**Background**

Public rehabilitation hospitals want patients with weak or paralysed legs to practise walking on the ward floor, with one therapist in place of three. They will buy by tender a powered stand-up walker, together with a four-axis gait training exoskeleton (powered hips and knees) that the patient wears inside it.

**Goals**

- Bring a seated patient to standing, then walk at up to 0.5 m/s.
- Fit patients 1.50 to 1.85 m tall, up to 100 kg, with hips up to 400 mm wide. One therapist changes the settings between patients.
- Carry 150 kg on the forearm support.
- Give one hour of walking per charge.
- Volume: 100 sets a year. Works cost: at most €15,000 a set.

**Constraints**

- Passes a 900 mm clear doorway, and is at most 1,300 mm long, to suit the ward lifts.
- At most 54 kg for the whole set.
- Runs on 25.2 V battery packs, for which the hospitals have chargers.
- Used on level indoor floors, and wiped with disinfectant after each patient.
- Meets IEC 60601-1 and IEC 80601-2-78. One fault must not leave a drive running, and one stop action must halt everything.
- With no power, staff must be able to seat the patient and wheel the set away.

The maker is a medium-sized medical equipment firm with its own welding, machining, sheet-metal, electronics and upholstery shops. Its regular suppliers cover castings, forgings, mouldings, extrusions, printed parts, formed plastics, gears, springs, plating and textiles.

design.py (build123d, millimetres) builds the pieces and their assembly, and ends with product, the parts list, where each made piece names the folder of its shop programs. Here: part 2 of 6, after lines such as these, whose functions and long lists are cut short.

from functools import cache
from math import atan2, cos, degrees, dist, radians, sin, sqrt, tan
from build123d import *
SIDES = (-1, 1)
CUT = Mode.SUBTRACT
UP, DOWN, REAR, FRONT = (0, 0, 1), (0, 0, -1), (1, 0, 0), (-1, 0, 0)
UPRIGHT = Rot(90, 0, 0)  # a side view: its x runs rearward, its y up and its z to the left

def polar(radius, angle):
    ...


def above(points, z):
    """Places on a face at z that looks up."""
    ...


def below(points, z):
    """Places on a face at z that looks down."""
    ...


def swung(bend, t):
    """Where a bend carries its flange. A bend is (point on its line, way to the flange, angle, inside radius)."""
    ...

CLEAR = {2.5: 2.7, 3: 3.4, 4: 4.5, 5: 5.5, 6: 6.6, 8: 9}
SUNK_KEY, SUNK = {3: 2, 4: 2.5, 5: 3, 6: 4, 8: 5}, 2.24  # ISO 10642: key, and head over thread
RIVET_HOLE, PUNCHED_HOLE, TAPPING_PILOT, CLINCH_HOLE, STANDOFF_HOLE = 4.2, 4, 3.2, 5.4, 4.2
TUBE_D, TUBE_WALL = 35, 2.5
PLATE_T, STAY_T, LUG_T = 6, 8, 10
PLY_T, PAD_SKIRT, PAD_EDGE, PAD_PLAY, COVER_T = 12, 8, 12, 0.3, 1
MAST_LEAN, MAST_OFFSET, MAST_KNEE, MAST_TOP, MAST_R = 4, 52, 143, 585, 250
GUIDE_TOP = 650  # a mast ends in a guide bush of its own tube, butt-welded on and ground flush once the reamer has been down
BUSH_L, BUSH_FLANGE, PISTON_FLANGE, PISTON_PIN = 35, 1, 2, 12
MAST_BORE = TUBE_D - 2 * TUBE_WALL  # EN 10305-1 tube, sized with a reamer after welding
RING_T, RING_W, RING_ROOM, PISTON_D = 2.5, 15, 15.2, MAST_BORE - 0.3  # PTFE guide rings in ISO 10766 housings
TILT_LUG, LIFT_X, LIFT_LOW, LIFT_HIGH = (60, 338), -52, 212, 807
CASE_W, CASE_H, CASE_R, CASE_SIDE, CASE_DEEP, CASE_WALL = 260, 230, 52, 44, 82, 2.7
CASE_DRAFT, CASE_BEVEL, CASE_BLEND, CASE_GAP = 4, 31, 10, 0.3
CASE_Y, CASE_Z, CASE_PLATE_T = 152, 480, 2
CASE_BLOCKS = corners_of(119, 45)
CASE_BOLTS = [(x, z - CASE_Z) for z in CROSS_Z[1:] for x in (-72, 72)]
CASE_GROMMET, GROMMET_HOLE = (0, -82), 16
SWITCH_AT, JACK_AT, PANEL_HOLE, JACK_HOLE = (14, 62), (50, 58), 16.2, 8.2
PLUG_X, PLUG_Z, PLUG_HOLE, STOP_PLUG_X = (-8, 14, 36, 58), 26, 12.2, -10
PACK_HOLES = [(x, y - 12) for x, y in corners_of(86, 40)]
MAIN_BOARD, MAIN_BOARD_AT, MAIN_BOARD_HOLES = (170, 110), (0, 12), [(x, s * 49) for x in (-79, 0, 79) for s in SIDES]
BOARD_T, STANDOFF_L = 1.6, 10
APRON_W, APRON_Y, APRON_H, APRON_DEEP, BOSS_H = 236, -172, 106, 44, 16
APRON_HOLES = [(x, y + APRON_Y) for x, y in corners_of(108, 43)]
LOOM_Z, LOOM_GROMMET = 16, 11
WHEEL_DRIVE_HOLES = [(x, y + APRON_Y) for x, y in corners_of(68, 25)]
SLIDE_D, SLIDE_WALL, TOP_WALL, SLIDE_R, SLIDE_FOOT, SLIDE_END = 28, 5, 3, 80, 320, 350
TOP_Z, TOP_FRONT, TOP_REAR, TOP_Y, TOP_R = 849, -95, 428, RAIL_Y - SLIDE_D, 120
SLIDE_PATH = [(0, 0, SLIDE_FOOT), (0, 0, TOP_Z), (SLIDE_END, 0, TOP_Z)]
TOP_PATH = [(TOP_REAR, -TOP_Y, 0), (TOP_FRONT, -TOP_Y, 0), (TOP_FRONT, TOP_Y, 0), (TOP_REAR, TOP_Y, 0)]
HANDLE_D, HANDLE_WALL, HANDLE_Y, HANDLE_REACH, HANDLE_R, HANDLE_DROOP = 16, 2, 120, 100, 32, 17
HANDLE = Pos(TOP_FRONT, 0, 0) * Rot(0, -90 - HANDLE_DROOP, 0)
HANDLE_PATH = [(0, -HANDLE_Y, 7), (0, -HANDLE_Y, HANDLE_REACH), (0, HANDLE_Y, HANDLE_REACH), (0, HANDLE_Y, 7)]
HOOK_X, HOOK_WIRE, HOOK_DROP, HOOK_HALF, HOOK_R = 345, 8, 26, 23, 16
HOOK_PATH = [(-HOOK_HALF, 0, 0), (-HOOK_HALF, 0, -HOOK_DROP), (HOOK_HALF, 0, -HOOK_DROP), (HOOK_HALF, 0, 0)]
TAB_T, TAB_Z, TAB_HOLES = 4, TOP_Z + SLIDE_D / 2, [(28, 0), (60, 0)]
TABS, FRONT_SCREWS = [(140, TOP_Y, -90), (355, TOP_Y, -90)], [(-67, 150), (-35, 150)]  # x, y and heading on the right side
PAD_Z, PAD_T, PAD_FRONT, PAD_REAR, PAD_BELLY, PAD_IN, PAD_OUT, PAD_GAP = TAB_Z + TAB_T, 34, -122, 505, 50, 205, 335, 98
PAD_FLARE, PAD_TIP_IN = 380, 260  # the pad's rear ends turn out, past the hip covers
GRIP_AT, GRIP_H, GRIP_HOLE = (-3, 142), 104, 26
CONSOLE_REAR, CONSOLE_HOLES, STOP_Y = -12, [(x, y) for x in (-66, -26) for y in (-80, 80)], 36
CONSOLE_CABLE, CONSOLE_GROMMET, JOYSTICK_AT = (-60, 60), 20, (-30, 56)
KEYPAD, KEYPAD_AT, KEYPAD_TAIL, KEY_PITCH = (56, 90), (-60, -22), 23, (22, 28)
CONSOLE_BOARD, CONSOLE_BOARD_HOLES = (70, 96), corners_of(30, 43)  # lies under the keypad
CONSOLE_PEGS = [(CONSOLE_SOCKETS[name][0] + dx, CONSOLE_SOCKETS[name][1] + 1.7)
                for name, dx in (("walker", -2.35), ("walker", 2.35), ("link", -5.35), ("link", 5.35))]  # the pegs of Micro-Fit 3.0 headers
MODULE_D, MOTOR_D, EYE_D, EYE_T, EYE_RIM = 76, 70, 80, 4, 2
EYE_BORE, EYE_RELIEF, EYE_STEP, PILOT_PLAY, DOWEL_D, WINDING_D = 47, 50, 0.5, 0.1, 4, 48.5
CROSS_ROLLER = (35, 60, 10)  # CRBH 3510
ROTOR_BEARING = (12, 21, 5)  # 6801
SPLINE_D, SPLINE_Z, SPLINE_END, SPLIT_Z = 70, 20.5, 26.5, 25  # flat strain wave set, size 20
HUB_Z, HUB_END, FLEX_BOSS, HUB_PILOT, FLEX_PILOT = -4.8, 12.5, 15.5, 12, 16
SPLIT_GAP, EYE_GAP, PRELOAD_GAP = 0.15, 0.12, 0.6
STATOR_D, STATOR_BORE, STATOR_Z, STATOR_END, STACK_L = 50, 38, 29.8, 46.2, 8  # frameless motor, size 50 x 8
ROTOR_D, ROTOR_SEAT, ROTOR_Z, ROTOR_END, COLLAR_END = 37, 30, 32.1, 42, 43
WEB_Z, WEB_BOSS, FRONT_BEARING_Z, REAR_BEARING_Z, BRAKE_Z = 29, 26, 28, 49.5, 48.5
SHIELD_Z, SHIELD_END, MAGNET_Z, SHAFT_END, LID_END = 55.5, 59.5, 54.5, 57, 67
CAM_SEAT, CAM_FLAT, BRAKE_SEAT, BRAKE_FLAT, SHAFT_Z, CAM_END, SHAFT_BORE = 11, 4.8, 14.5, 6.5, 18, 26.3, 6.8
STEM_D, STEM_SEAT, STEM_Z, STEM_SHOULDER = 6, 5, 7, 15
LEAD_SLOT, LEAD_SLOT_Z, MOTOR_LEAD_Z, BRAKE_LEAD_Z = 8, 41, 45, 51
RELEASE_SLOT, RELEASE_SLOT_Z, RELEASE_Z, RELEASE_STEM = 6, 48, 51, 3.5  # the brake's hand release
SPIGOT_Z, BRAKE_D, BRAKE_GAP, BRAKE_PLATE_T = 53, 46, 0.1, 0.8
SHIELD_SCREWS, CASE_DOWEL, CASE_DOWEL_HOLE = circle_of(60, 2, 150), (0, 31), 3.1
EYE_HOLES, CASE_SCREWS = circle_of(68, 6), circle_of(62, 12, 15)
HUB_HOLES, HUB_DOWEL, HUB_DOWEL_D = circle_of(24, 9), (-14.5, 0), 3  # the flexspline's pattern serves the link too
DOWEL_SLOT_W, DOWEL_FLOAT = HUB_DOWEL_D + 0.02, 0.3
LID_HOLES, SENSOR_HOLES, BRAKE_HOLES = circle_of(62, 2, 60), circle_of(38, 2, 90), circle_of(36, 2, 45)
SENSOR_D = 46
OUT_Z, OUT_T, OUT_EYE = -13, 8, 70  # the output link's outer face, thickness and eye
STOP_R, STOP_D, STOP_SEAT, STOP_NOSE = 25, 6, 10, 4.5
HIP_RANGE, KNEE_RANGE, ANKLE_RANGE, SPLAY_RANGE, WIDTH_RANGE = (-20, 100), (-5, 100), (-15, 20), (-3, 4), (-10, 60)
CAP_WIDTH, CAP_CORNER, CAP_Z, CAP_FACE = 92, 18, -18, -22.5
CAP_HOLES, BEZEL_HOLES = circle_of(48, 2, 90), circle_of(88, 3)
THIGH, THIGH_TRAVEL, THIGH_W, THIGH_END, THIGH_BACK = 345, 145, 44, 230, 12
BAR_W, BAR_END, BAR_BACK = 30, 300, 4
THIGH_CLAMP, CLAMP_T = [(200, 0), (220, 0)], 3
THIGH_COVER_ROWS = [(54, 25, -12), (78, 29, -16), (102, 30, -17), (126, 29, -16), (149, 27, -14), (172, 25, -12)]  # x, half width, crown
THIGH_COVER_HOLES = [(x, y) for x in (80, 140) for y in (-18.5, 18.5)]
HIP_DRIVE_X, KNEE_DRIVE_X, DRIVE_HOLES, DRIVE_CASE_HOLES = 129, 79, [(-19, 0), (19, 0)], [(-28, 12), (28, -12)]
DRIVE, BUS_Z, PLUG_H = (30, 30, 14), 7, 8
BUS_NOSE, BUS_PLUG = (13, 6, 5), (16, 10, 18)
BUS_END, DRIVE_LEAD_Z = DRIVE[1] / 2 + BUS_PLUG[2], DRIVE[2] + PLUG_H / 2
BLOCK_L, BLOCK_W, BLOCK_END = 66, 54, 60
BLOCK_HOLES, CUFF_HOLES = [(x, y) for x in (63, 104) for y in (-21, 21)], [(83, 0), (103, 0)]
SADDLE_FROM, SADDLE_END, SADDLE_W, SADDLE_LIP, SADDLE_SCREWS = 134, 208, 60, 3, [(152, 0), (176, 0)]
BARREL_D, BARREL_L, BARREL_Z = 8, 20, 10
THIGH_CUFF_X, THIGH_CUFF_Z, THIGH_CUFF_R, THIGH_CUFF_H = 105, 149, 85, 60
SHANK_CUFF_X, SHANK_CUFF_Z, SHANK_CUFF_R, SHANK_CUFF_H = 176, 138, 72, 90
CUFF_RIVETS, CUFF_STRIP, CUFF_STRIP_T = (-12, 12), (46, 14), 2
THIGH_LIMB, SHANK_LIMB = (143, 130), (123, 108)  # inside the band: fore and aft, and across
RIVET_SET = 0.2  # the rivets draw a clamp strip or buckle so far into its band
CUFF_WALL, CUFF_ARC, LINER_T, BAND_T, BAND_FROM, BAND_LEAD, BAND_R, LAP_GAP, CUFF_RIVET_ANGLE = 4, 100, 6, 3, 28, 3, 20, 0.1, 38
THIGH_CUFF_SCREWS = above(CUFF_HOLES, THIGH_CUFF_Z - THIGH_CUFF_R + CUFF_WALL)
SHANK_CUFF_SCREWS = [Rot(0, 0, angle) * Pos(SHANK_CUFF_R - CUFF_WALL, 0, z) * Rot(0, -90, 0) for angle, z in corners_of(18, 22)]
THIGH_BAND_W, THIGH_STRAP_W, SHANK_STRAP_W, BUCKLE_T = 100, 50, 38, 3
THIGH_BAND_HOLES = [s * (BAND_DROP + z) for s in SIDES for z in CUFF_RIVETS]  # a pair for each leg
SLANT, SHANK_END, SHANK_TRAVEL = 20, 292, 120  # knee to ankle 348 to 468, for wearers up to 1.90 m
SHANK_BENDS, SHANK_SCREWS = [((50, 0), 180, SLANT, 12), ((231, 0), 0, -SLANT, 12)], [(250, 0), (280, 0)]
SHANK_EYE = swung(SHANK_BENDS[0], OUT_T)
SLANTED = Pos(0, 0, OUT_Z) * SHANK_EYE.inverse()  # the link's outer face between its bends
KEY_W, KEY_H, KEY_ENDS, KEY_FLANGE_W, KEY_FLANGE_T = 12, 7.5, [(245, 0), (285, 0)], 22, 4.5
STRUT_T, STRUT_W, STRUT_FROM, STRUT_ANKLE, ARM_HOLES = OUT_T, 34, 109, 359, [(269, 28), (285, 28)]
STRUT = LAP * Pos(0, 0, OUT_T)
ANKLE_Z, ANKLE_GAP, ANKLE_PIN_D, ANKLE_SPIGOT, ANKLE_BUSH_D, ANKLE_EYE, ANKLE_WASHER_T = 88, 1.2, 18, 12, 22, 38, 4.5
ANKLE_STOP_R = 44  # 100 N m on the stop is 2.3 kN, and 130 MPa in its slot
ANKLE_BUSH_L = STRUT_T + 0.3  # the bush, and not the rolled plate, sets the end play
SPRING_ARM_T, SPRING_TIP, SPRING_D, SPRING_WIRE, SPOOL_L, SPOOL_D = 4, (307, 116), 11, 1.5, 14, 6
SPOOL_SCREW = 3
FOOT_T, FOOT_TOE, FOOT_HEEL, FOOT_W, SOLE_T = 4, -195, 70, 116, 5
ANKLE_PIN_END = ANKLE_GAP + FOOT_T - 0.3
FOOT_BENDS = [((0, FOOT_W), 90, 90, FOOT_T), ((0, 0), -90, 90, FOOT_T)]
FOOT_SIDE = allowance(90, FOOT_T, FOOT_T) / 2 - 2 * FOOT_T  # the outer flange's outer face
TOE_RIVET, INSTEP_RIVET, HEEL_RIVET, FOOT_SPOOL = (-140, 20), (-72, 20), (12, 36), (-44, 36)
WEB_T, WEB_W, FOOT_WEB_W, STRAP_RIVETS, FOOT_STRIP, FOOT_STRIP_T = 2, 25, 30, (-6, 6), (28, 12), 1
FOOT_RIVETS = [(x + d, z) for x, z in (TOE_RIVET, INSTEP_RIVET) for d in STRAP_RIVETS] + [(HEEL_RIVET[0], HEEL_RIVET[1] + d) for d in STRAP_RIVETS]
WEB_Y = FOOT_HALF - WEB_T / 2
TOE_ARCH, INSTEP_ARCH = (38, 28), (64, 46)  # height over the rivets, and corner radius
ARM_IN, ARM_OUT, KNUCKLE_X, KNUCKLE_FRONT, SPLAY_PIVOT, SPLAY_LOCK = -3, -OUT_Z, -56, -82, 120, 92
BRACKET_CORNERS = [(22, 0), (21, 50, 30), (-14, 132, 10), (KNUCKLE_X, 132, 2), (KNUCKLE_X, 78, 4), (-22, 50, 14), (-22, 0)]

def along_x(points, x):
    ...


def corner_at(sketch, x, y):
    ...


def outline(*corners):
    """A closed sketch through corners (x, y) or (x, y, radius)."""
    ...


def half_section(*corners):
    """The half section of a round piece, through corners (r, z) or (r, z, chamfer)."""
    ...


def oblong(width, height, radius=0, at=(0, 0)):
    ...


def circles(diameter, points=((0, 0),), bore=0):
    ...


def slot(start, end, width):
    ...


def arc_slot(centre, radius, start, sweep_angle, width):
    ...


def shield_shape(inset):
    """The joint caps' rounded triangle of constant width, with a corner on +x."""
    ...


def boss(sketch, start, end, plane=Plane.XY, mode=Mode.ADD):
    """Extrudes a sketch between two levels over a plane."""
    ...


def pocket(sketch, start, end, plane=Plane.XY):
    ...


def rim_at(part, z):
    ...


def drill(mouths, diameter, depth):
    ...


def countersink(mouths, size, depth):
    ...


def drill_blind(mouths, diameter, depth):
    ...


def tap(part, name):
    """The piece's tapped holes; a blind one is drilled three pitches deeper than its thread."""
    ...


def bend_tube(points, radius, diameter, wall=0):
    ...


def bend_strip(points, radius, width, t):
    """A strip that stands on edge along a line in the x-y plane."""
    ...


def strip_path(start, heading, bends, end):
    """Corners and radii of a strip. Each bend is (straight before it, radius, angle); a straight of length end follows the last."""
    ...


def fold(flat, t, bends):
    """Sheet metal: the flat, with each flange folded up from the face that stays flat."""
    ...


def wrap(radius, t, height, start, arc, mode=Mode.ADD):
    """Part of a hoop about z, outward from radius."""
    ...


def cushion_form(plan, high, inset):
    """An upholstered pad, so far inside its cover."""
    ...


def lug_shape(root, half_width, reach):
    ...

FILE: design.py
def make_upper_lift_lug():
    with BuildPart() as lug:
        boss(lug_shape(1, 18, dist((TOP_FRONT, TOP_Z), (LIFT_X, LIFT_HIGH))), 0, LUG_T)
        pocket(circles(SLIDE_D + 0.1), 0, LUG_T)
    return lug.part


def make_guide_bush():
    with BuildPart() as bush:
        boss(circles(TUBE_D, bore=MAST_BORE), 0, GUIDE_TOP - MAST_TOP)
    return bush.part


def make_guide_piston():  # its guide ring lies between its flange and the sliding tube's end
    flange, ring, seat, end = PISTON_D / 2 - 0.6, PISTON_D / 2 - RING_T, SLIDE_D / 2 - SLIDE_WALL - 0.1, -RING_ROOM - PISTON_FLANGE
    with BuildPart() as piston:
        revolve(half_section((3, end), (flange, end, 0.8), (flange, -RING_ROOM), (ring, -RING_ROOM), (ring, 0, 0.5), (seat, 0), (seat, 22, 1), (3, 22)))
        pocket(circles(DOWEL_D, [(0, PISTON_PIN)]), -SLIDE_D, SLIDE_D, Plane.XZ)
    return piston.part


def case_plate_shape():
    with BuildSketch() as shape:
        RectangleRounded(CASE_W, CASE_H, CASE_R)
        for x, y in CASE_BOLTS[2:]:
            add(slot((x, y - 20), (x, y), 18))
        add(circles(CLEAR[4], CASE_BLOCKS), mode=CUT)
        add(circles(GROMMET_HOLE, [CASE_GROMMET]), mode=CUT)
    return shape.sketch


def make_battery_plate():
    """The left case's back; its apron carries the wheel drive."""
    with BuildPart() as plate:
        boss(case_plate_shape(), 0, CASE_PLATE_T)
        boss(oblong(APRON_W, APRON_H + 26, 8, (0, APRON_Y + 13)), 0, CASE_PLATE_T)
        drill(above(CASE_BOLTS, CASE_PLATE_T), CLEAR[4], CASE_PLATE_T)
        drill(above(APRON_HOLES + PACK_HOLES + WHEEL_DRIVE_HOLES, CASE_PLATE_T), CLINCH_HOLE, CASE_PLATE_T)
    return plate.part


def make_control_plate():
    with BuildPart() as plate:
        boss(case_plate_shape(), 0, CASE_PLATE_T)
        drill([Pos(*MAIN_BOARD_AT) * at for at in above(MAIN_BOARD_HOLES, CASE_PLATE_T)], STANDOFF_HOLE, CASE_PLATE_T)
        drill(above(CASE_BOLTS, CASE_PLATE_T), CLEAR[4], CASE_PLATE_T)
    return plate.part


@cache
def case_form(inset):
    """The bevelled dome of an equipment case, so far inside its outer face."""
    draft, bevel = radians(CASE_DRAFT), radians(CASE_BEVEL)
    side, shrink = CASE_SIDE - inset * sin((draft + bevel) / 2) / cos((bevel - draft) / 2), inset / cos(draft)
    with BuildPart() as form:
        extrude(oblong(CASE_W - 2 * shrink, CASE_H - 2 * shrink, CASE_R - shrink), side, taper=CASE_DRAFT)
        extrude(form.faces().sort_by(Axis.Z)[-1], CASE_DEEP - inset - side, taper=CASE_BEVEL)
        fillet(rim_at(form, side) + rim_at(form, CASE_DEEP - inset), CASE_BLEND - inset)
    return form.part


def case_wall(x, end):
    """A place on the outside of the case's top (end 1) or bottom (end -1) wall."""
    return Pos(x, end * (CASE_H / 2 - PLUG_Z * tan(radians(CASE_DRAFT))), PLUG_Z) * Rot(-end * (90 - CASE_DRAFT), 0, 0)


PLUG_SEATS = [case_wall(x, -1) for x in PLUG_X] + [case_wall(STOP_PLUG_X, 1)]


def make_battery_case():
    with BuildPart() as case:
        add(case_form(0))
        add(case_form(CASE_WALL), mode=CUT)
        split(bisect_by=Plane.XY.offset(CASE_GAP))
        drill(above([SWITCH_AT], CASE_DEEP), PANEL_HOLE, 2 * CASE_WALL)
        drill(above([JACK_AT], CASE_DEEP), JACK_HOLE, 2 * CASE_WALL)
    return case.part


def make_control_case():
    with BuildPart() as case:
        add(case_form(0))
        add(case_form(CASE_WALL), mode=CUT)
        split(bisect_by=Plane.XY.offset(CASE_GAP))
        drill([seat * Pos(0, 0, 1) for seat in PLUG_SEATS], PLUG_HOLE, 2 * CASE_WALL)
    return case.part


def make_case_block():  # bonded inside a case, for its screws
    wall = CASE_W / 2 - CASE_WALL / cos(radians(CASE_DRAFT)) - CASE_BLOCKS[-1][0] - 0.05
    with BuildPart() as block:
        boss(outline((-7, 0), (wall, 0), (wall - 24 * tan(radians(CASE_DRAFT)), 24), (2, 24), (-7, 15)), -12, 12, Plane.XZ)
        drill(below([(0, 0)], 0), TAPPING_PILOT, 13)
    return block.part


def printed_box(width, height, deep, radius, holes):
    """A cover, open at z = 0, with a boss for a screw in each corner."""
    with BuildPart() as room:
        boss(oblong(width - 2 * CASE_WALL, height - 2 * CASE_WALL, radius - CASE_WALL), 0, deep - CASE_WALL)
        fillet(rim_at(room, deep - CASE_WALL), radius - CASE_WALL - 1)
        for x, y in holes:
            pocket(oblong(18, 18, 5, (x + 4 * x / abs(x), y + 4 * y / abs(y))), 0, BOSS_H)
    with BuildPart() as box:
        boss(oblong(width, height, radius), 0, deep)
        fillet(rim_at(box, deep), radius - 1)
        add(room.part, mode=CUT)
        drill(below(holes, 0), TAPPING_PILOT, 13)
    return box.part


def make_wheel_drive_cover():
    holes = [(x, y - APRON_Y) for x, y in APRON_HOLES]
    with BuildPart() as cover:
        add(printed_box(APRON_W, APRON_H, APRON_DEEP, 8, holes))
        boss(circles(12.5, holes), BOSS_H, APRON_DEEP - 2)
        drill(above(holes, APRON_DEEP), 8.5, APRON_DEEP - BOSS_H)
        drill(above(holes, BOSS_H), CLEAR[4], BOSS_H)
        pocket(circles(LOOM_GROMMET, [(0, LOOM_Z)]), -APRON_W, APRON_W, Plane.YZ)
        for x in (-30, 30):
            pocket(slot((x, -5), (x, 31), 10), 0, APRON_H, Plane.XZ)
        for x in range(-60, 61, 15):
            pocket(slot((x, -25), (x, 25), 3), APRON_DEEP - 4, APRON_DEEP)
    return cover.part


# ---------------------------------------------------------------- walker: arm rest
def make_sliding_tube():
    with BuildPart() as tube:
        bend_tube(SLIDE_PATH, SLIDE_R, SLIDE_D, SLIDE_WALL)
        pocket(circles(DOWEL_D, [(0, SLIDE_FOOT + PISTON_PIN)]), -SLIDE_D, SLIDE_D, Plane.XZ)
    return tube.part


def make_top_rail():
    with BuildPart() as rail:
        bend_tube(TOP_PATH, TOP_R, SLIDE_D, TOP_WALL)
        drill([HANDLE * Pos(0, s * HANDLE_Y, SLIDE_D) for s in SIDES], HANDLE_D + 0.1, SLIDE_D)
    return rail.part


def make_front_handle():
    with BuildPart() as handle:
        bend_tube(HANDLE_PATH, HANDLE_R, HANDLE_D, HANDLE_WALL)
    return handle.part


def make_hook_eye():
    with BuildPart() as eye:
        bend_tube(HOOK_PATH, HOOK_R, HOOK_WIRE)
    return eye.part


def make_pad_tab():
    with BuildPart() as tab:
        boss(outline((-6, -25, 6), (18, -25, 20), (70, -11, 6), (70, 11, 6), (18, 25, 20), (-6, 25, 6)), 0, TAB_T)
        drill(above(TAB_HOLES, TAB_T), CLEAR[4], TAB_T)
    return tab.part


def console_shape(inset):
    return oblong(CONSOLE_REAR - PAD_FRONT - 2 * inset, 2 * (PAD_GAP - 0.5 - inset), 3, ((CONSOLE_REAR + PAD_FRONT) / 2, 0))


def make_console_plate():  # its ears carry the grips, and the front of the pads
    half = [(PAD_FRONT + 1, PAD_GAP - 1.5, 3), (TOP_FRONT - 6, PAD_GAP - 1.5, 3), (TOP_FRONT - 6, 168, 6), (18, 168, 20), (18, 118, 14),
            (CONSOLE_REAR - 1, PAD_GAP - 10, 14)]
    both = lambda points: [(x, s * y) for x, y in points for s in SIDES]
    with BuildPart() as plate:
        boss(outline(*half, *[(x, -y, r) for x, y, r in reversed(half)]), 0, TAB_T)
        drill(above(CONSOLE_HOLES + both(FRONT_SCREWS), TAB_T), CLEAR[4], TAB_T)
        drill(above(both([GRIP_AT]), TAB_T), CLEAR[8], TAB_T)
        drill(above([CONSOLE_CABLE], TAB_T), CONSOLE_GROMMET, TAB_T)
        drill([Pos(*KEYPAD_AT) * at for at in above(CONSOLE_BOARD_HOLES, TAB_T)], STANDOFF_HOLE, TAB_T)
    return plate.part


def make_console_board():
    with BuildPart() as board:
        bare_board(oblong(*CONSOLE_BOARD), CONSOLE_BOARD_HOLES, 3)
        drill(above(CONSOLE_PEGS, BOARD_T), 3, BOARD_T)
    return board.part


def make_console():
    with BuildPart() as console:
        boss(outline((PAD_FRONT, 0), (CONSOLE_REAR, 0), (CONSOLE_REAR, PAD_T, 6), (PAD_FRONT, PAD_T, 5)), 0.5 - PAD_GAP, PAD_GAP - 0.5, Plane.XZ)
        pocket(console_shape(CASE_WALL), 0, PAD_T - 3)
        boss(circles(11, CONSOLE_HOLES), 0, PAD_T - 3)
        drill(below(CONSOLE_HOLES, 0), TAPPING_PILOT, 13)
        pocket(circles(PANEL_HOLE, [(STOP_Y, PAD_T / 2)]), PAD_FRONT, PAD_FRONT + 3, Plane.YZ)
        pocket(circles(4, [(y, PAD_T / 2) for y in range(-66, -20, 7)]), CONSOLE_REAR - 3, CONSOLE_REAR, Plane.YZ)  # for the buzzer
        drill(above([JOYSTICK_AT], PAD_T), PANEL_HOLE, 3)
        pocket(Pos(*KEYPAD_AT) * oblong(5, 20, 1, (KEYPAD_TAIL, 0)), PAD_T - 3, PAD_T)
    return console.part


def pad_shape(inset):
    """The right half of the arm rest, seen from above."""
    front, rear, belly, inner, outer, gap = PAD_FRONT + inset, PAD_REAR - inset, PAD_BELLY - inset, PAD_IN + inset, PAD_OUT - inset, PAD_GAP + inset
    flare, tip = PAD_FLARE - inset * tan(radians(22.5)), PAD_TIP_IN + inset
    return outline((front, gap, 15 - inset), (belly, gap, 30 - inset), (belly, inner, 70 + inset), (flare, inner, 45 - inset),
                   (flare + tip - inner, tip, 40 + inset), (rear, tip, 25 - inset), (rear, outer, 45 - inset), (front, outer, 125 - inset))


def make_arm_board():  # serves both sides, turned over
    with BuildPart() as board:
        boss(pad_shape(PAD_SKIRT), 0, PLY_T)
        drill([Pos(x, y) * Rot(0, 0, way) * at for x, y, way in TABS for at in above(TAB_HOLES, PLY_T)], TAPPING_PILOT, PLY_T)
        drill(above(FRONT_SCREWS, PLY_T), TAPPING_PILOT, PLY_T)
        drill(above([GRIP_AT], PLY_T), GRIP_HOLE, PLY_T)
    return board.part


def make_right_arm_pad():
    with BuildPart() as pad:
        add(cushion_form(pad_shape, PAD_T, COVER_T))
        pocket(pad_shape(PAD_SKIRT - PAD_PLAY), 0, PLY_T)
        drill(above([GRIP_AT], PAD_T), GRIP_HOLE, PAD_T)
    return pad.part


def make_left_arm_pad():
    with BuildPart() as pad:
        mirror(make_right_arm_pad(), Plane.XZ)
    return pad.part


def make_right_arm_cover():  # vinyl leather, whose hem is stapled under the board
    with BuildPart() as cover:
        add(cushion_form(pad_shape, PAD_T, 0))
        add(cushion_form(pad_shape, PAD_T, COVER_T), mode=CUT)
        drill(above([GRIP_AT], PAD_T), GRIP_HOLE, PAD_T)
    return cover.part


def make_left_arm_cover():
    with BuildPart() as cover:
        mirror(make_right_arm_cover(), Plane.XZ)
    return cover.part


def make_grip_post():
    """Passes through pad and board, and stands on the steel console plate."""
    with BuildPart() as post:
        revolve(half_section((0, 0), (12.5, 0, 0.5), (12.5, PAD_T), (11, PAD_T), (11, PAD_T + 60, 1), (0, PAD_T + 60)))
        tap(post, "Grip post")
    return post.part


def bare_board(shape, holes, size):
    boss(shape, 0, BOARD_T)
    drill(above(holes, BOARD_T), size + 0.2, BOARD_T)


def make_walker_board():
    with BuildPart() as board:
        bare_board(oblong(*MAIN_BOARD), MAIN_BOARD_HOLES, 3)
    return board.part


# ---------------------------------------------------------------- exoskeleton: joint module
def make_gear_housing():
    seat, width, r, pilot = CROSS_ROLLER[1] / 2, CROSS_ROLLER[2], MODULE_D / 2, SPLINE_D / 2
    with BuildPart() as housing:
        revolve(half_section((seat, EYE_GAP, 0.4), (r, EYE_GAP, 0.5), (r, SPLIT_Z, 0.3), (pilot + 1.2, SPLIT_Z), (pilot + 1.2, SPLIT_Z - 2),
                             (pilot, SPLIT_Z - 2, 0.3), (pilot, SPLINE_Z), (26.5, SPLINE_Z, 0.3), (26.5, width), (seat, width)))
        drill_blind(above([CASE_DOWEL], SPLINE_Z), HUB_DOWEL_D, 6)
        tap(housing, "Gear housing")
    return housing.part


def motor_housing_section():
    r, pilot, seat, boss_end = MODULE_D / 2, SPLINE_D / 2, ROTOR_BEARING[1] / 2 + 0.01, FRONT_BEARING_Z + ROTOR_BEARING[2]
    return half_section((pilot, SPLIT_Z + SPLIT_GAP, 0.3), (r, SPLIT_Z + SPLIT_GAP, 0.3), (r, 28), (MOTOR_D / 2, 33), (MOTOR_D / 2, SHIELD_Z, 0.3),
                        (STATOR_D / 2, SHIELD_Z, 0.4), (STATOR_D / 2, boss_end), (seat, boss_end, 0.3), (seat, FRONT_BEARING_Z),
                        (9, FRONT_BEARING_Z), (9, 27), (26.5, 27), (26.5, SPLINE_END), (pilot, SPLINE_END))


def lead_slot():
    """Open toward the end shield, so that stator and brake go in with their plugs on."""
    return oblong(20, LEAD_SLOT, 2.5, ((STATOR_D + MOTOR_D) / 4, 0))


def release_slot():  # opposite the leads, for the brake's hand release
    return oblong(20, RELEASE_SLOT, 2.5, (-(STATOR_D + MOTOR_D) / 4, 0))


def make_motor_housing():
    """The front bearing is bonded in it, and takes the wave generator's thrust both ways."""
    with BuildPart() as housing:
        revolve(motor_housing_section())
        pocket(circles(WINDING_D, bore=WEB_BOSS), WEB_Z, FRONT_BEARING_Z + ROTOR_BEARING[2])  # room for the end winding
        drill(above(CASE_SCREWS, SHIELD_Z), CLEAR[3], SHIELD_Z - SPLINE_END)
        drill(above([CASE_DOWEL], SHIELD_Z), CASE_DOWEL_HOLE, SHIELD_Z - SPLINE_END)
        pocket(lead_slot(), LEAD_SLOT_Z, SHIELD_Z)
        pocket(release_slot(), RELEASE_SLOT_Z, SHIELD_Z)
        tap(housing, "Motor housing")
    return housing.part


def end_shield_section():
    spigot, seat, floor, well = STATOR_D / 2 - 0.02, ROTOR_BEARING[1] / 2 + 0.01, MAGNET_Z + PRELOAD_GAP, SHAFT_END - 0.5
    return half_section((seat, REAR_BEARING_Z + 0.5, 0.3), (12.5, REAR_BEARING_Z + 0.5, 0.3), (12.5, SPIGOT_Z), (spigot, SPIGOT_Z, 0.3),
                        (spigot, SHIELD_Z), (MOTOR_D / 2, SHIELD_Z), (MOTOR_D / 2, SHIELD_END, 0.3), (14, SHIELD_END), (14, well),
                        (8.6, well), (8.6, floor), (seat, floor))


def brake_seat():
    return circles(BRAKE_D + 0.2, bore=25)


def make_end_shield():
    """The rear bearing floats in it, against a wave washer. A dowel clocks it, and two screws hold it on the motor."""
    with BuildPart() as shield:
        revolve(end_shield_section())
        pocket(brake_seat(), SPIGOT_Z, MAGNET_Z)
        drill(above(CASE_SCREWS, SHIELD_END), CLEAR[3], 5)
        drill(above([CASE_DOWEL], SHIELD_END), HUB_DOWEL_D, 5)
        countersink(above(BRAKE_HOLES + SHIELD_SCREWS, SHIELD_END), 3, 5)
        tap(shield, "End shield")
    return shield.part


def make_rotor_shaft():
    cam, journal, brake, seat = CAM_SEAT / 2 - 0.01, ROTOR_BEARING[0] / 2 + 0.005, BRAKE_SEAT / 2 - 0.02, ROTOR_SEAT / 2 - 0.02
    shoulder = FRONT_BEARING_Z + ROTOR_BEARING[2]
    with BuildPart() as shaft:
        revolve(half_section((SHAFT_BORE / 2, SHAFT_Z, 0.6), (cam, SHAFT_Z, 0.4), (cam, CAM_END), (journal, CAM_END, 0.3), (journal, shoulder),
                             (brake, shoulder), (brake, shoulder + 0.5), (seat, shoulder + 0.5, 0.4), (seat, ROTOR_END), (16, ROTOR_END),
                             (16, COLLAR_END), (brake, COLLAR_END), (brake, REAR_BEARING_Z), (journal, REAR_BEARING_Z), (journal, SHAFT_END, 0.3),
                             (SHAFT_BORE / 2, SHAFT_END, 0.4)))
        pocket(oblong(4, 12, at=(CAM_FLAT + 2, 0)), SHAFT_Z, CAM_END)
        pocket(oblong(4, 12, at=(BRAKE_FLAT + 2, 0)), COLLAR_END, REAR_BEARING_Z)
    return shaft.part


def make_output_hub():
    seat, width, pilot, flex = CROSS_ROLLER[0] / 2, CROSS_ROLLER[2], HUB_PILOT / 2 - 0.015, FLEX_PILOT / 2 - 0.015
    with BuildPart() as hub:
        revolve(half_section((STEM_SEAT / 2, -10), (pilot, -10, 0.5), (pilot, HUB_Z), (seat, HUB_Z, 0.5), (seat, width), (21, width), (21, HUB_END - 0.5),
                             (16, HUB_END - 0.5), (16, HUB_END), (flex, HUB_END), (flex, STEM_SHOULDER, 0.4), (STEM_SEAT / 2, STEM_SHOULDER, 0.2)))
        drill_blind(below([HUB_DOWEL], HUB_Z), HUB_DOWEL_D, 8)
        tap(hub, "Output hub")
    return hub.part


def make_output_ring():  # clamps the crossed roller bearing's inner ring
    bore = CROSS_ROLLER[0] / 2 + 0.025
    with BuildPart() as ring:
        revolve(half_section((bore, OUT_Z + OUT_T, 0.3), (21.5, OUT_Z + OUT_T, 0.3), (21.5, 0, 0.3), (bore, 0, 0.3)))
    return ring.part


def make_stop_pin():  # ends the travel of a hip, knee or ankle
    seat, nose = STOP_SEAT / 2 + 0.02, STOP_D / 2
    with BuildPart() as pin:
        revolve(half_section((0, 0), (seat, 0, 0.3), (seat, OUT_T, 0.5), (nose, OUT_T, 0.5), (nose, OUT_T + STOP_NOSE, 0.4), (0, OUT_T + STOP_NOSE)))
    return pin.part


def make_sensor_stem():  # carries the output's angle through the hollow rotor to the sensor board
    r, seat = STEM_D / 2, STEM_SEAT / 2 - 0.02
    with BuildPart() as stem:
        revolve(half_section((0, STEM_Z), (seat, STEM_Z, 0.4), (seat, STEM_SHOULDER), (r, STEM_SHOULDER), (r, MAGNET_Z), (0, MAGNET_Z)))
    return stem.part


def make_sensor_board():
    with BuildPart() as board:
        bare_board(circles(SENSOR_D), SENSOR_HOLES, 2.5)
    return board.part


def make_sensor_lid():
    with BuildPart() as lid:
        boss(circles(MOTOR_D + 2), SHIELD_END, LID_END)
        fillet(rim_at(lid, LID_END), 1)
        pocket(circles(SENSOR_D + 6), SHIELD_END, LID_END - 1.8)
        drill(below(CASE_SCREWS, SHIELD_END), 6.4, 3.6)
        pocket(slot((0, SHIELD_END - 2), (0, SHIELD_END + 3.2), 4), 20, MOTOR_D, Plane.YZ)
        drill(above(LID_HOLES, LID_END), SUNK * 3, 1)
        countersink(above(LID_HOLES, LID_END - 1), 3, 7)
    return lid.part


def make_joint_shroud():
    """The white body of a joint cap. It turns with the output link, which leaves by its corner."""
    with BuildPart() as shroud:
        loft([Pos(0, 0, z) * shield_shape(inset) for z, inset in ((CAP_Z, 0), (-12, -1.2), (-5.5, -1.5))])
        pocket(shield_shape(1.5), OUT_Z, 0)
        pocket(oblong(40, 48, at=(40, 0)), OUT_Z, 0)
        pocket(circles(35), CAP_Z, OUT_Z)
        countersink(below(CAP_HOLES, CAP_Z), 3, 5)
        drill(below(BEZEL_HOLES, CAP_Z), 1.7, 5)
    return shroud.part


def make_joint_bezel():
    """Holds the lid over the output screws."""
    with BuildPart() as bezel:
        loft([Pos(0, 0, z) * shield_shape(inset) for z, inset in ((CAP_FACE, 2.5), (-20.5, 0.8), (CAP_Z, 0))])
        pocket(shield_shape(12), CAP_FACE, CAP_Z)
        pocket(shield_shape(9.7), CAP_Z - 1.5, CAP_Z)
        drill(below(BEZEL_HOLES, CAP_FACE), 2.5, 5)
        drill(below(BEZEL_HOLES, CAP_FACE), 4.6, 2.5)
    return bezel.part


def make_joint_lid():
    with BuildPart() as lid:
        boss(shield_shape(12.3), CAP_FACE - 1, CAP_Z)
        fillet(rim_at(lid, CAP_FACE - 1), 1.5)
        boss(shield_shape(10), CAP_Z - 1.5, CAP_Z)
        pocket(shield_shape(14.5), CAP_FACE + 1, CAP_Z)
    return lid.part


# ---------------------------------------------------------------- exoskeleton: leg
def link_shape(*bar):
    """A joint's eye, blended into the bar that leaves it."""
    with BuildSketch() as shape:
        Circle(EYE_D / 2)
        add(outline(*bar, *[(c[0], -c[1], *c[2:]) for c in reversed(bar)]))
        fillet([v for v in shape.vertices() if abs(dist((v.X, v.Y), (0, 0)) - EYE_D / 2) < 0.01 and abs(v.Y) > 1], 12)
    return shape.sketch


def eye_relief():
    return oblong(EYE_D + 20, EYE_D + 30, 10, (-25, 0))


def stop_slot(travel):
    swing = travel[1] - travel[0]
    return arc_slot((0, 0), STOP_R, 180 - swing / 2, swing, STOP_D + 0.2)


def thigh_channel():
    """The lower link slides in it."""
    return oblong(BAR_END, BAR_W + 0.1, 6, (THIGH - BAR_END / 2 - 1, 0))


def thigh_slot():
    return slot((THIGH - THIGH_CLAMP[1][0], 0), (THIGH - THIGH_CLAMP[0][0] + THIGH_TRAVEL, 0), 5.3)


def module_seat(travel):
    """In a thigh link's eye: the housing's pilot, its screws, and the arc slot of the hard stop."""
    pocket(eye_relief(), EYE_RIM, THIGH_BACK)
    pocket(circles(MODULE_D + PILOT_PLAY), 0, THIGH_BACK)
    pocket(circles(EYE_RELIEF), -EYE_STEP, 0)
    pocket(circles(EYE_BORE), -EYE_T, 0)
    pocket(stop_slot(travel), -EYE_T, 0)
    countersink(below(EYE_HOLES, -EYE_T), 4, EYE_T)


def make_upper_thigh_link():
    with BuildPart() as link:
        boss(link_shape((0, -THIGH_W / 2), (THIGH_END, -THIGH_W / 2, 4)), -EYE_T, THIGH_BACK)
        module_seat(HIP_RANGE)
        pocket(thigh_channel(), -EYE_T, BAR_BACK)
        tap(link, "Upper thigh link")
    return link.part


def make_lower_thigh_link():
    shoulder = KNEE_DRIVE_X + BLOCK_L / 2 - 2
    with BuildPart() as link:
        boss(link_shape((0, -BLOCK_W / 2), (shoulder, -BLOCK_W / 2, 3), (shoulder, -BAR_W / 2, 4.5), (BAR_END, -BAR_W / 2, 7)), -EYE_T, BAR_BACK)
        module_seat(KNEE_RANGE)
        pocket(thigh_slot(), -EYE_T, BAR_BACK)
        drill(above(BLOCK_HOLES, BAR_BACK), CLEAR[4], BAR_BACK + EYE_T)
        tap(link, "Lower thigh link")
    return link.part


def make_thigh_clamp():
    with BuildPart() as clamp:
        boss(oblong(38, BAR_W - 4, 6, (sum(x for x, _ in THIGH_CLAMP) / 2, 0)), 0, CLAMP_T)
        drill(above(THIGH_CLAMP, CLAMP_T), CLEAR[5], CLAMP_T)
    return clamp.part


def thigh_cover_form(wall):
    with BuildPart() as form:
        loft([Plane.YZ.offset(x) * outline((wall - half, 10), (wall - half, crown + wall, 9 - wall), (0, crown - 2 + wall, 60),
                                           (half - wall, crown + wall, 9 - wall), (half - wall, 10)) for x, half, crown in THIGH_COVER_ROWS])
        if wall:
            split(bisect_by=Plane.YZ.offset(THIGH_COVER_ROWS[0][0] + wall), keep=Keep.TOP)
            split(bisect_by=Plane.YZ.offset(THIGH_COVER_ROWS[-1][0] - wall), keep=Keep.BOTTOM)
            split(bisect_by=Plane.XY.offset(10 - wall), keep=Keep.BOTTOM)
            pocket(circles(10, THIGH_COVER_HOLES), -20, -EYE_T)
    return form.part


def make_thigh_cover():
    with BuildPart() as cover:
        add(thigh_cover_form(0))
        add(thigh_cover_form(2), mode=CUT)
        pocket(oblong(2 * THIGH_END, THIGH_W + 0.6), -EYE_T, THIGH_BACK)
        pocket(slot((104, 0), (158, 0), 11), -20, -EYE_T)  # window on the sliding link
        drill(above(THIGH_COVER_HOLES, -EYE_T), CLEAR[3], 5)
        drill(above(THIGH_COVER_HOLES, -EYE_T - 4), 6.2, 12)
    return cover.part


def bus_notch():
    """Open to a cover's rim: the cover goes on over plugged leads, and the bus plugs stand out of it."""
    return oblong(BUS_PLUG[0] + 2, 2 * BUS_Z + BUS_PLUG[1] + 2, 2)


def make_hip_drive_case():
    with BuildPart() as case:
        boss(oblong(68, THIGH_W, 7), 0, 26)
        fillet(rim_at(case, 26), 2)
        pocket(oblong(46, THIGH_W - 5, 3), 0, 23.5)
        pocket(bus_notch(), -THIGH_W, THIGH_W, Plane.XZ)
        pocket(oblong(13, 2 * (DRIVE_LEAD_Z + 4), 3), -THIGH_W, 0, Plane.YZ)  # for the motor, brake and sensor leads
        drill(below(DRIVE_CASE_HOLES, 0), CLEAR[3], 4)
        drill(above(DRIVE_CASE_HOLES, 26), 6.2, 22)
    return case.part

def make_cuff_block():
    """Stands the thigh cuff off the link, and houses the knee's servo drive."""
    high = BLOCK_END - BAR_BACK
    with BuildPart() as block:
        boss(oblong(BLOCK_L, BLOCK_W, 8), 0, high)
        fillet(rim_at(block, high), 3)
        pocket(oblong(BLOCK_L - 8, 32, 3), 0, high - 12)
        pocket(oblong(BLOCK_L - 8, BLOCK_W - 8, 4), 14, high - 12)
        pocket(bus_notch(), -BLOCK_W, BLOCK_W, Plane.XZ)
        pocket(oblong(22, 2 * (high - 2), 4), -BLOCK_L / 2, 8 - BLOCK_L / 2, Plane.YZ)  # for the motor, brake and sensor leads
        drill(below(along_x(BLOCK_HOLES, -KNEE_DRIVE_X), 0), 5, 11)
        drill(above(along_x(CUFF_HOLES, -KNEE_DRIVE_X), high), 6, 10)
    return block.part


def make_knee_trim():
    with BuildPart() as trim:
        boss(oblong(57, BLOCK_W + 2, 8, (83.5, 0)), -13, -EYE_T)
        fillet(rim_at(trim, -13), 2.5)
        pocket(oblong(51, 30, 4, (83.5, 0)), -10.5, -EYE_T)
        drill(above(BLOCK_HOLES, -EYE_T), CLEAR[4], 4)
        drill(below(BLOCK_HOLES, -13), 7.6, 5)
        pocket(oblong(34, 18, 4, (80, 0)), -13, -12.2)  # sunk panel
    return trim.part


def cuff_rivets(radius, levels, side):
    """Rivet heads on a band whose outside has that radius; side 1 is behind the leg."""
    return [Rot(0, 0, side * CUFF_RIVET_ANGLE) * Pos(radius - RIVET_SET, 0, z) * Rot(0, 90, 0) for z in levels]


def band_path(radius, limb_size, t, side, past, over=False):
    """From the shell's outside, round one side of the leg, and so many degrees past its inside; a strap lies over the band."""
    edge, middle, lift = CUFF_ARC / 2, radius + t / 2, t / 2 + (BAND_T + LAP_GAP) * over
    half, inmost = limb_size[0] / 2 + lift, radius - CUFF_WALL - LINER_T - limb_size[1] - lift
    x, y = polar(middle - BAND_R, edge)
    lead, leg = (half - BAND_R - y) / cos(radians(edge)), half - 2
    flank = x - lead * sin(radians(edge)) - inmost - leg
    bends = [(BAND_LEAD, middle, edge - BAND_FROM), (lead, BAND_R, 90 - edge), (flank, leg, 90), (4, leg, past)]
    start = (Rot(0, 0, side * BAND_FROM) * Pos(middle, -BAND_LEAD * side)).position
    return strip_path((start.X, start.Y), side * (BAND_FROM + 90), [(straight, r, side * angle) for straight, r, angle in bends], BAND_LEAD)


THIGH_BAND, THIGH_STRAP = band_path(THIGH_CUFF_R, THIGH_LIMB, BAND_T, -1, 20), band_path(THIGH_CUFF_R, THIGH_LIMB, WEB_T, 1, 90, over=True)
SHANK_BAND, SHANK_STRAP = band_path(SHANK_CUFF_R, SHANK_LIMB, BAND_T, 1, 90), band_path(SHANK_CUFF_R, SHANK_LIMB, WEB_T, -1, 45, over=True)


def cuff_shell(radius, height, screws, size):
    """The shell of a cuff: z runs up the limb, x points to the link."""
    wrap(radius - CUFF_WALL, CUFF_WALL, height, -CUFF_ARC / 2, CUFF_ARC)
    countersink(screws, size, CUFF_WALL + 1)
    drill([screw * Pos(0, 0, 1) for screw in screws], SUNK * size, 1)
    drill([at for s in SIDES for at in cuff_rivets(radius + 1, CUFF_RIVETS, s)], RIVET_HOLE, 10)


THIGH_CUFF = Location(Plane((THIGH_CUFF_X, 0, THIGH_CUFF_Z), x_dir=DOWN, z_dir=REAR))
SHANK_CUFF = Location(Plane((SHANK_CUFF_X, 0, SHANK_CUFF_Z), x_dir=DOWN, z_dir=FRONT))


def cuff_screws(frame, screws):
    return [frame.inverse() * screw for screw in screws]


def make_thigh_cuff():
    with BuildPart() as cuff:
        cuff_shell(THIGH_CUFF_R, THIGH_CUFF_H, cuff_screws(THIGH_CUFF, THIGH_CUFF_SCREWS), 5)
    return cuff.part


def make_shank_cuff():
    with BuildPart() as cuff:
        cuff_shell(SHANK_CUFF_R, SHANK_CUFF_H, SHANK_CUFF_SCREWS, 4)
    return cuff.part


def make_thigh_saddle():
    with BuildPart() as saddle:
        boss(oblong(36, 46, 6, (93, 0)), BLOCK_END, BLOCK_END + 16)
        pocket(circles(2 * THIGH_CUFF_R), -THIGH_CUFF_H, THIGH_CUFF_H, Plane(THIGH_CUFF))
        drill(below(CUFF_HOLES, BLOCK_END), CLEAR[5], 16)
    return saddle.part


def make_shank_saddle():  # sits astride the link, bridges the strut, and carries the cuff alone
    link, half = Plane(SLANTED * Pos(0, 0, OUT_T)), SADDLE_W / 2
    with BuildPart() as saddle:
        boss(outline((-24, 16), (24, 16), (half, 56), (half, 80), (-half, 80), (-half, 56)), SADDLE_FROM, SADDLE_END, Plane.YZ)
        split(bisect_by=link.offset(-SADDLE_LIP))
        pocket(shank_bar(0.2), -SADDLE_LIP, 0, link)
        pocket(circles(2 * SHANK_CUFF_R), -SHANK_CUFF_H, SHANK_CUFF_H, Plane(SHANK_CUFF))
        pocket(oblong(2 * SHANK_END, STRUT_W + 1), -0.5, 3 * STRUT_T, Plane(STRUT))
        pocket(circles(CLEAR[5], SADDLE_SCREWS), 0, 4 * BARREL_Z, link)
        drill([SLANTED * at * UPRIGHT * Pos(0, 0, half) for at in above(SADDLE_SCREWS, OUT_T + BARREL_Z)], BARREL_D + 0.2, half + BARREL_L / 2)
        drill([SHANK_CUFF * screw for screw in SHANK_CUFF_SCREWS], 5, CUFF_WALL + 10)
    return saddle.part


def make_cuff_strip():  # clamps a band or strap to its shell
    with BuildPart() as strip:
        boss(oblong(*CUFF_STRIP, 4), 0, CUFF_STRIP_T)
        drill(above([(x, 0) for x in CUFF_RIVETS], CUFF_STRIP_T), RIVET_HOLE, CUFF_STRIP_T)
    return strip.part


def make_thigh_liner():
    with BuildPart() as liner:
        wrap(THIGH_CUFF_R - CUFF_WALL - LINER_T, LINER_T, THIGH_CUFF_H, -CUFF_ARC / 2, CUFF_ARC)
    return liner.part


def make_shank_liner():
    with BuildPart() as liner:
        wrap(SHANK_CUFF_R - CUFF_WALL - LINER_T, LINER_T, SHANK_CUFF_H, -CUFF_ARC / 2, CUFF_ARC)
    return liner.part


def make_thigh_band():
    """Padded, with a loop face."""
    with BuildPart() as band:
        bend_strip(*THIGH_BAND, THIGH_BAND_W, BAND_T)
        drill(cuff_rivets(THIGH_CUFF_R + 4, THIGH_BAND_HOLES, -1), PUNCHED_HOLE, 6)
    return band.part


def make_thigh_strap():  # hook tape, which closes on the band
    with BuildPart() as strap:
        bend_strip(*THIGH_STRAP, THIGH_STRAP_W, WEB_T)
        drill(cuff_rivets(THIGH_CUFF_R + 4, CUFF_RIVETS, 1), PUNCHED_HOLE, 6)
    return strap.part


def make_shank_band():
    """Padded, with a loop face."""
    with BuildPart() as band:
        bend_strip(*SHANK_BAND, SHANK_CUFF_H, BAND_T)
        drill(cuff_rivets(SHANK_CUFF_R + 4, CUFF_RIVETS, 1), PUNCHED_HOLE, 6)
    return band.part


def make_shank_strap():
    """Hook tape: it is riveted under the buckle, runs over the shin, and closes on the band."""
    with BuildPart() as strap:
        bend_strip(*SHANK_STRAP, SHANK_STRAP_W, WEB_T)
        drill(cuff_rivets(SHANK_CUFF_R + 4, CUFF_RIVETS, -1), PUNCHED_HOLE, 6)
    return strap.part


def knee_stop(side):
    return polar(STOP_R, -side * sum(KNEE_RANGE) / 2)


def output_holes():
    """The output hub's face: pilot, nine M4 and a dowel that clocks it."""
    with BuildSketch() as holes:
        Circle(HUB_PILOT / 2)
        add(circles(CLEAR[4], HUB_HOLES))
        add(circles(HUB_DOWEL_D, [HUB_DOWEL]))
    return holes.sketch


def dowel_slot():
    """Points at the pilot: its flanks clock the link, and the dowel's distance from the pilot is free."""
    return slot(*[(HUB_DOWEL[0] + s * DOWEL_FLOAT, 0) for s in SIDES], DOWEL_SLOT_W)


def shank_bar(play=0):
    """The shank link below its eye: it tapers to the strut's width."""
    wide, narrow, lap = 22 + play, STRUT_W / 2 + play, SHANK_BENDS[1][0][0] - 10
    return outline((0, -wide), (80, -wide), (lap, -narrow), (SHANK_END, -narrow, 8), (SHANK_END, narrow, 8), (lap, narrow), (80, wide), (0, wide))


def shank_link_flat():
    with BuildSketch() as flat:
        Circle(OUT_EYE / 2)
        add(shank_bar())
        add(output_holes(), mode=CUT)
        add(circles(STOP_SEAT, [knee_stop(s) for s in SIDES]), mode=CUT)  # one for each leg
        add(circles(CLEAR[5], SADDLE_SCREWS), mode=CUT)
    return flat.sketch


LAP_SCREWS = [swung(SHANK_BENDS[1], OUT_T) * at for at in below(SHANK_SCREWS, 0)]


def make_shank_link():
    with BuildPart() as link:
        fold(shank_link_flat(), OUT_T, SHANK_BENDS)
        pocket(dowel_slot(), 0, OUT_T, Plane(SHANK_EYE))
        countersink(LAP_SCREWS, 6, OUT_T)
        tap(link, "Shank link")
    return link.part


def strut_slot():
    """Sets the shank's length; its ends stop the key."""
    return slot((KEY_ENDS[0][0] - SHANK_TRAVEL, 0), KEY_ENDS[1], KEY_W)


def ankle_strut_flat():
    (first, ear), (last, _) = ARM_HOLES
    half = STRUT_W / 2
    with BuildSketch() as flat:
        add(outline((STRUT_FROM, -half, 10), (STRUT_ANKLE, -half), (STRUT_ANKLE, half), (last + 14, half, 6), (last + 8, ear + 8, 6),
                    (first - 8, ear + 8, 6), (first - 14, half, 6), (STRUT_FROM, half, 10)))
        add(circles(ANKLE_EYE, [(STRUT_ANKLE, 0)]))
    return flat.sketch


def make_ankle_strut():
    """Serves both legs, turned over."""
    with BuildPart() as strut:
        boss(ankle_strut_flat(), 0, STRUT_T)
        pocket(strut_slot(), 0, STRUT_T)
        drill(above([(STRUT_ANKLE, 0)], STRUT_T), ANKLE_BUSH_D, STRUT_T)
        drill(above([(STRUT_ANKLE - ANKLE_STOP_R, 0)], STRUT_T), STOP_SEAT, STRUT_T)
        tap(strut, "Ankle strut")
    return strut.part


def make_shank_key():
    """A T-nut, whose tongue fits the strut's slot. Two M6 at 7 kN clamp metal on metal, and hold 31 N m where the knee's peak asks 24."""
    with BuildPart() as key:
        boss(slot(*KEY_ENDS, KEY_FLANGE_W), 0, KEY_FLANGE_T)
        boss(slot(*KEY_ENDS, KEY_W - 0.08), -KEY_H, 0)
        tap(key, "Shank key")
    return key.part


def make_ankle_bush():
    bore, seat = ANKLE_PIN_D / 2, ANKLE_BUSH_D / 2 + 0.02
    with BuildPart() as bush:
        revolve(half_section((bore, -ANKLE_BUSH_L, 0.3), (seat, -ANKLE_BUSH_L, 0.3), (seat, 0), (15, 0), (15, ANKLE_GAP - 0.1), (bore, ANKLE_GAP - 0.1, 0.3)))
    return bush.part


def make_ankle_pin():  # its spigot takes the shear in the foot plate, which the screw clamps to its shoulder
    r, spigot, head = ANKLE_PIN_D / 2 - 0.03, ANKLE_SPIGOT / 2 - 0.015, -ANKLE_BUSH_L - 0.05
    with BuildPart() as pin:
        revolve(half_section((0, -STRUT_T - 3), (13, -STRUT_T - 3, 1), (13, head), (r, head), (r, ANKLE_GAP, 0.3), (spigot, ANKLE_GAP),
                             (spigot, ANKLE_PIN_END, 0.4), (0, ANKLE_PIN_END)))
        tap(pin, "Ankle pin")
    return pin.part


def make_spring_arm():
    with BuildPart() as arm:
        boss(slot(*ARM_HOLES, 18), 0, SPRING_ARM_T)
        boss(slot(ARM_HOLES[0], SPRING_TIP, 18), 0, SPRING_ARM_T)
        drill(above(ARM_HOLES, SPRING_ARM_T), CLEAR[4], SPRING_ARM_T)
        drill(above([SPRING_TIP], SPRING_ARM_T), CLEAR[SPOOL_SCREW], SPRING_ARM_T)
    return arm.part


def make_spring_spool():  # the spring's hook lies in its waist
    with BuildPart() as spool:
        revolve(half_section((0, 0), (SPOOL_D / 2, 0), (SPOOL_D / 2, SPOOL_L - 1.5), (4.5, SPOOL_L - 1.5), (4.5, SPOOL_L, 0.4), (0, SPOOL_L)))
        tap(spool, "Spring spool")
    return spool.part


def sole_shape(inset):
    toe, heel, near, far = FOOT_TOE + inset, FOOT_HEEL - inset, 7 + inset, FOOT_W - 7 - inset
    return outline((toe, near, 38 - inset), (heel, near, 38 - inset), (heel, far, 38 - inset), (toe, far, 38 - inset))


def foot_plate_flat():
    outer = lambda x, high, *radius: (x, -high - FOOT_SIDE, *radius)
    inner = lambda x, high, *radius: (x, FOOT_W + high + FOOT_SIDE, *radius)
    ankle, top, toe, root = ANKLE_Z - SOLE_T, ANKLE_Z - SOLE_T + ANKLE_STOP_R + 12, TOE_RIVET[0], -20
    with BuildSketch() as flat:
        add(sole_shape(0))
        add(outline(outer(-88, root), outer(-88, 36, 10), outer(-26, 62, 20), outer(-26, top, 12), outer(28, top, 12), outer(28, root)))
        add(outline(inner(-88, root), inner(-88, 32, 8), inner(-10, 52, 20), inner(28, 52, 10), inner(28, root)))
        for flange in (outer, inner):
            add(outline(flange(toe - 14, root), flange(toe - 14, 30, 6), flange(toe + 14, 30, 6), flange(toe + 14, root)))
            add(circles(RIVET_HOLE, [flange(*at) for at in FOOT_RIVETS]), mode=CUT)
        add(circles(ANKLE_SPIGOT, [outer(0, ankle)]), mode=CUT)
        add(circles(CLEAR[SPOOL_SCREW], [outer(*FOOT_SPOOL)]), mode=CUT)
        add(arc_slot(outer(0, ankle), ANKLE_STOP_R, 270 - ANKLE_RANGE[1], ANKLE_RANGE[1] - ANKLE_RANGE[0], STOP_D + 0.3), mode=CUT)
    return flat.sketch


def make_left_foot_plate():
    with BuildPart() as plate:
        fold(foot_plate_flat(), FOOT_T, FOOT_BENDS)
    return plate.part


def make_right_foot_plate():
    with BuildPart() as plate:
        mirror(make_left_foot_plate(), Plane.XZ)
    return plate.part


def make_sole():
    with BuildPart() as sole:
        boss(sole_shape(-1), 0, SOLE_T)
    return sole.part


def arch_path(high, radius, under):
    """Half of a strap over the shoe. The padded loop half lies under, and the hook half laps on it from the other flange."""
    inner, side = radius - WEB_T - LAP_GAP, 1 if under else -1
    r = inner if under else radius
    return strip_path((side * WEB_Y, -12), 90, [(12 + high - radius, r, side * 90), (2 * WEB_Y - radius - inner, r, side * 70)], 2)


TOE_STRAP, TOE_TAB, FOOT_STRAP, FOOT_TAB = (arch_path(*arch, under) for arch in (TOE_ARCH, INSTEP_ARCH) for under in (True, False))


def strap_half(path):
    bend_strip(*path, FOOT_WEB_W, WEB_T)
    pocket(circles(PUNCHED_HOLE, [(0, z) for z in STRAP_RIVETS]), -FOOT_W, FOOT_W, Plane.YZ)


def make_foot_strip():  # clamps a strap to the foot plate's flange
    with BuildPart() as strip:
        boss(oblong(*FOOT_STRIP, 3), 0, FOOT_STRIP_T)
        drill(above([(x, 0) for x in STRAP_RIVETS], FOOT_STRIP_T), RIVET_HOLE, FOOT_STRIP_T)
    return strip.part


def make_toe_strap():
    with BuildPart() as strap:
        strap_half(TOE_STRAP)
    return strap.part


def make_toe_tab():
    with BuildPart() as tab:
        strap_half(TOE_TAB)
    return tab.part


def make_foot_strap():
    """Over the instep, and round the heel."""
    with BuildPart() as strap:
        strap_half(FOOT_STRAP)
    return strap.part


def make_foot_tab():
    with BuildPart() as tab:
        strap_half(FOOT_TAB)
    return tab.part


# ---------------------------------------------------------------- exoskeleton: pelvis and harness
HIP_STOP = polar(STOP_R, 90 - sum(HIP_RANGE) / 2)


def make_left_hip_bracket():
    with BuildPart() as bracket:
        with BuildSketch(Plane.XY.offset(ARM_IN)) as shape:
            Circle(OUT_EYE / 2)
            add(outline(*BRACKET_CORNERS))
            fillet([corner_at(shape, s * 22, 27) for s in SIDES], 8)
        extrude(amount=ARM_OUT - ARM_IN)
        pocket(oblong(120, 120), ARM_IN, ARM_OUT - OUT_T)  # clears the thigh link's eye
        pocket(Rot(0, 0, 90) * output_holes(), ARM_IN, ARM_OUT)
        drill(above([HIP_STOP], ARM_OUT), STOP_SEAT, OUT_T)
        tap(bracket, "Left hip bracket")
    return bracket.part


def make_right_hip_bracket():
    with BuildPart() as bracket:
        mirror(make_left_hip_bracket(), Plane.XY)
    return bracket.part
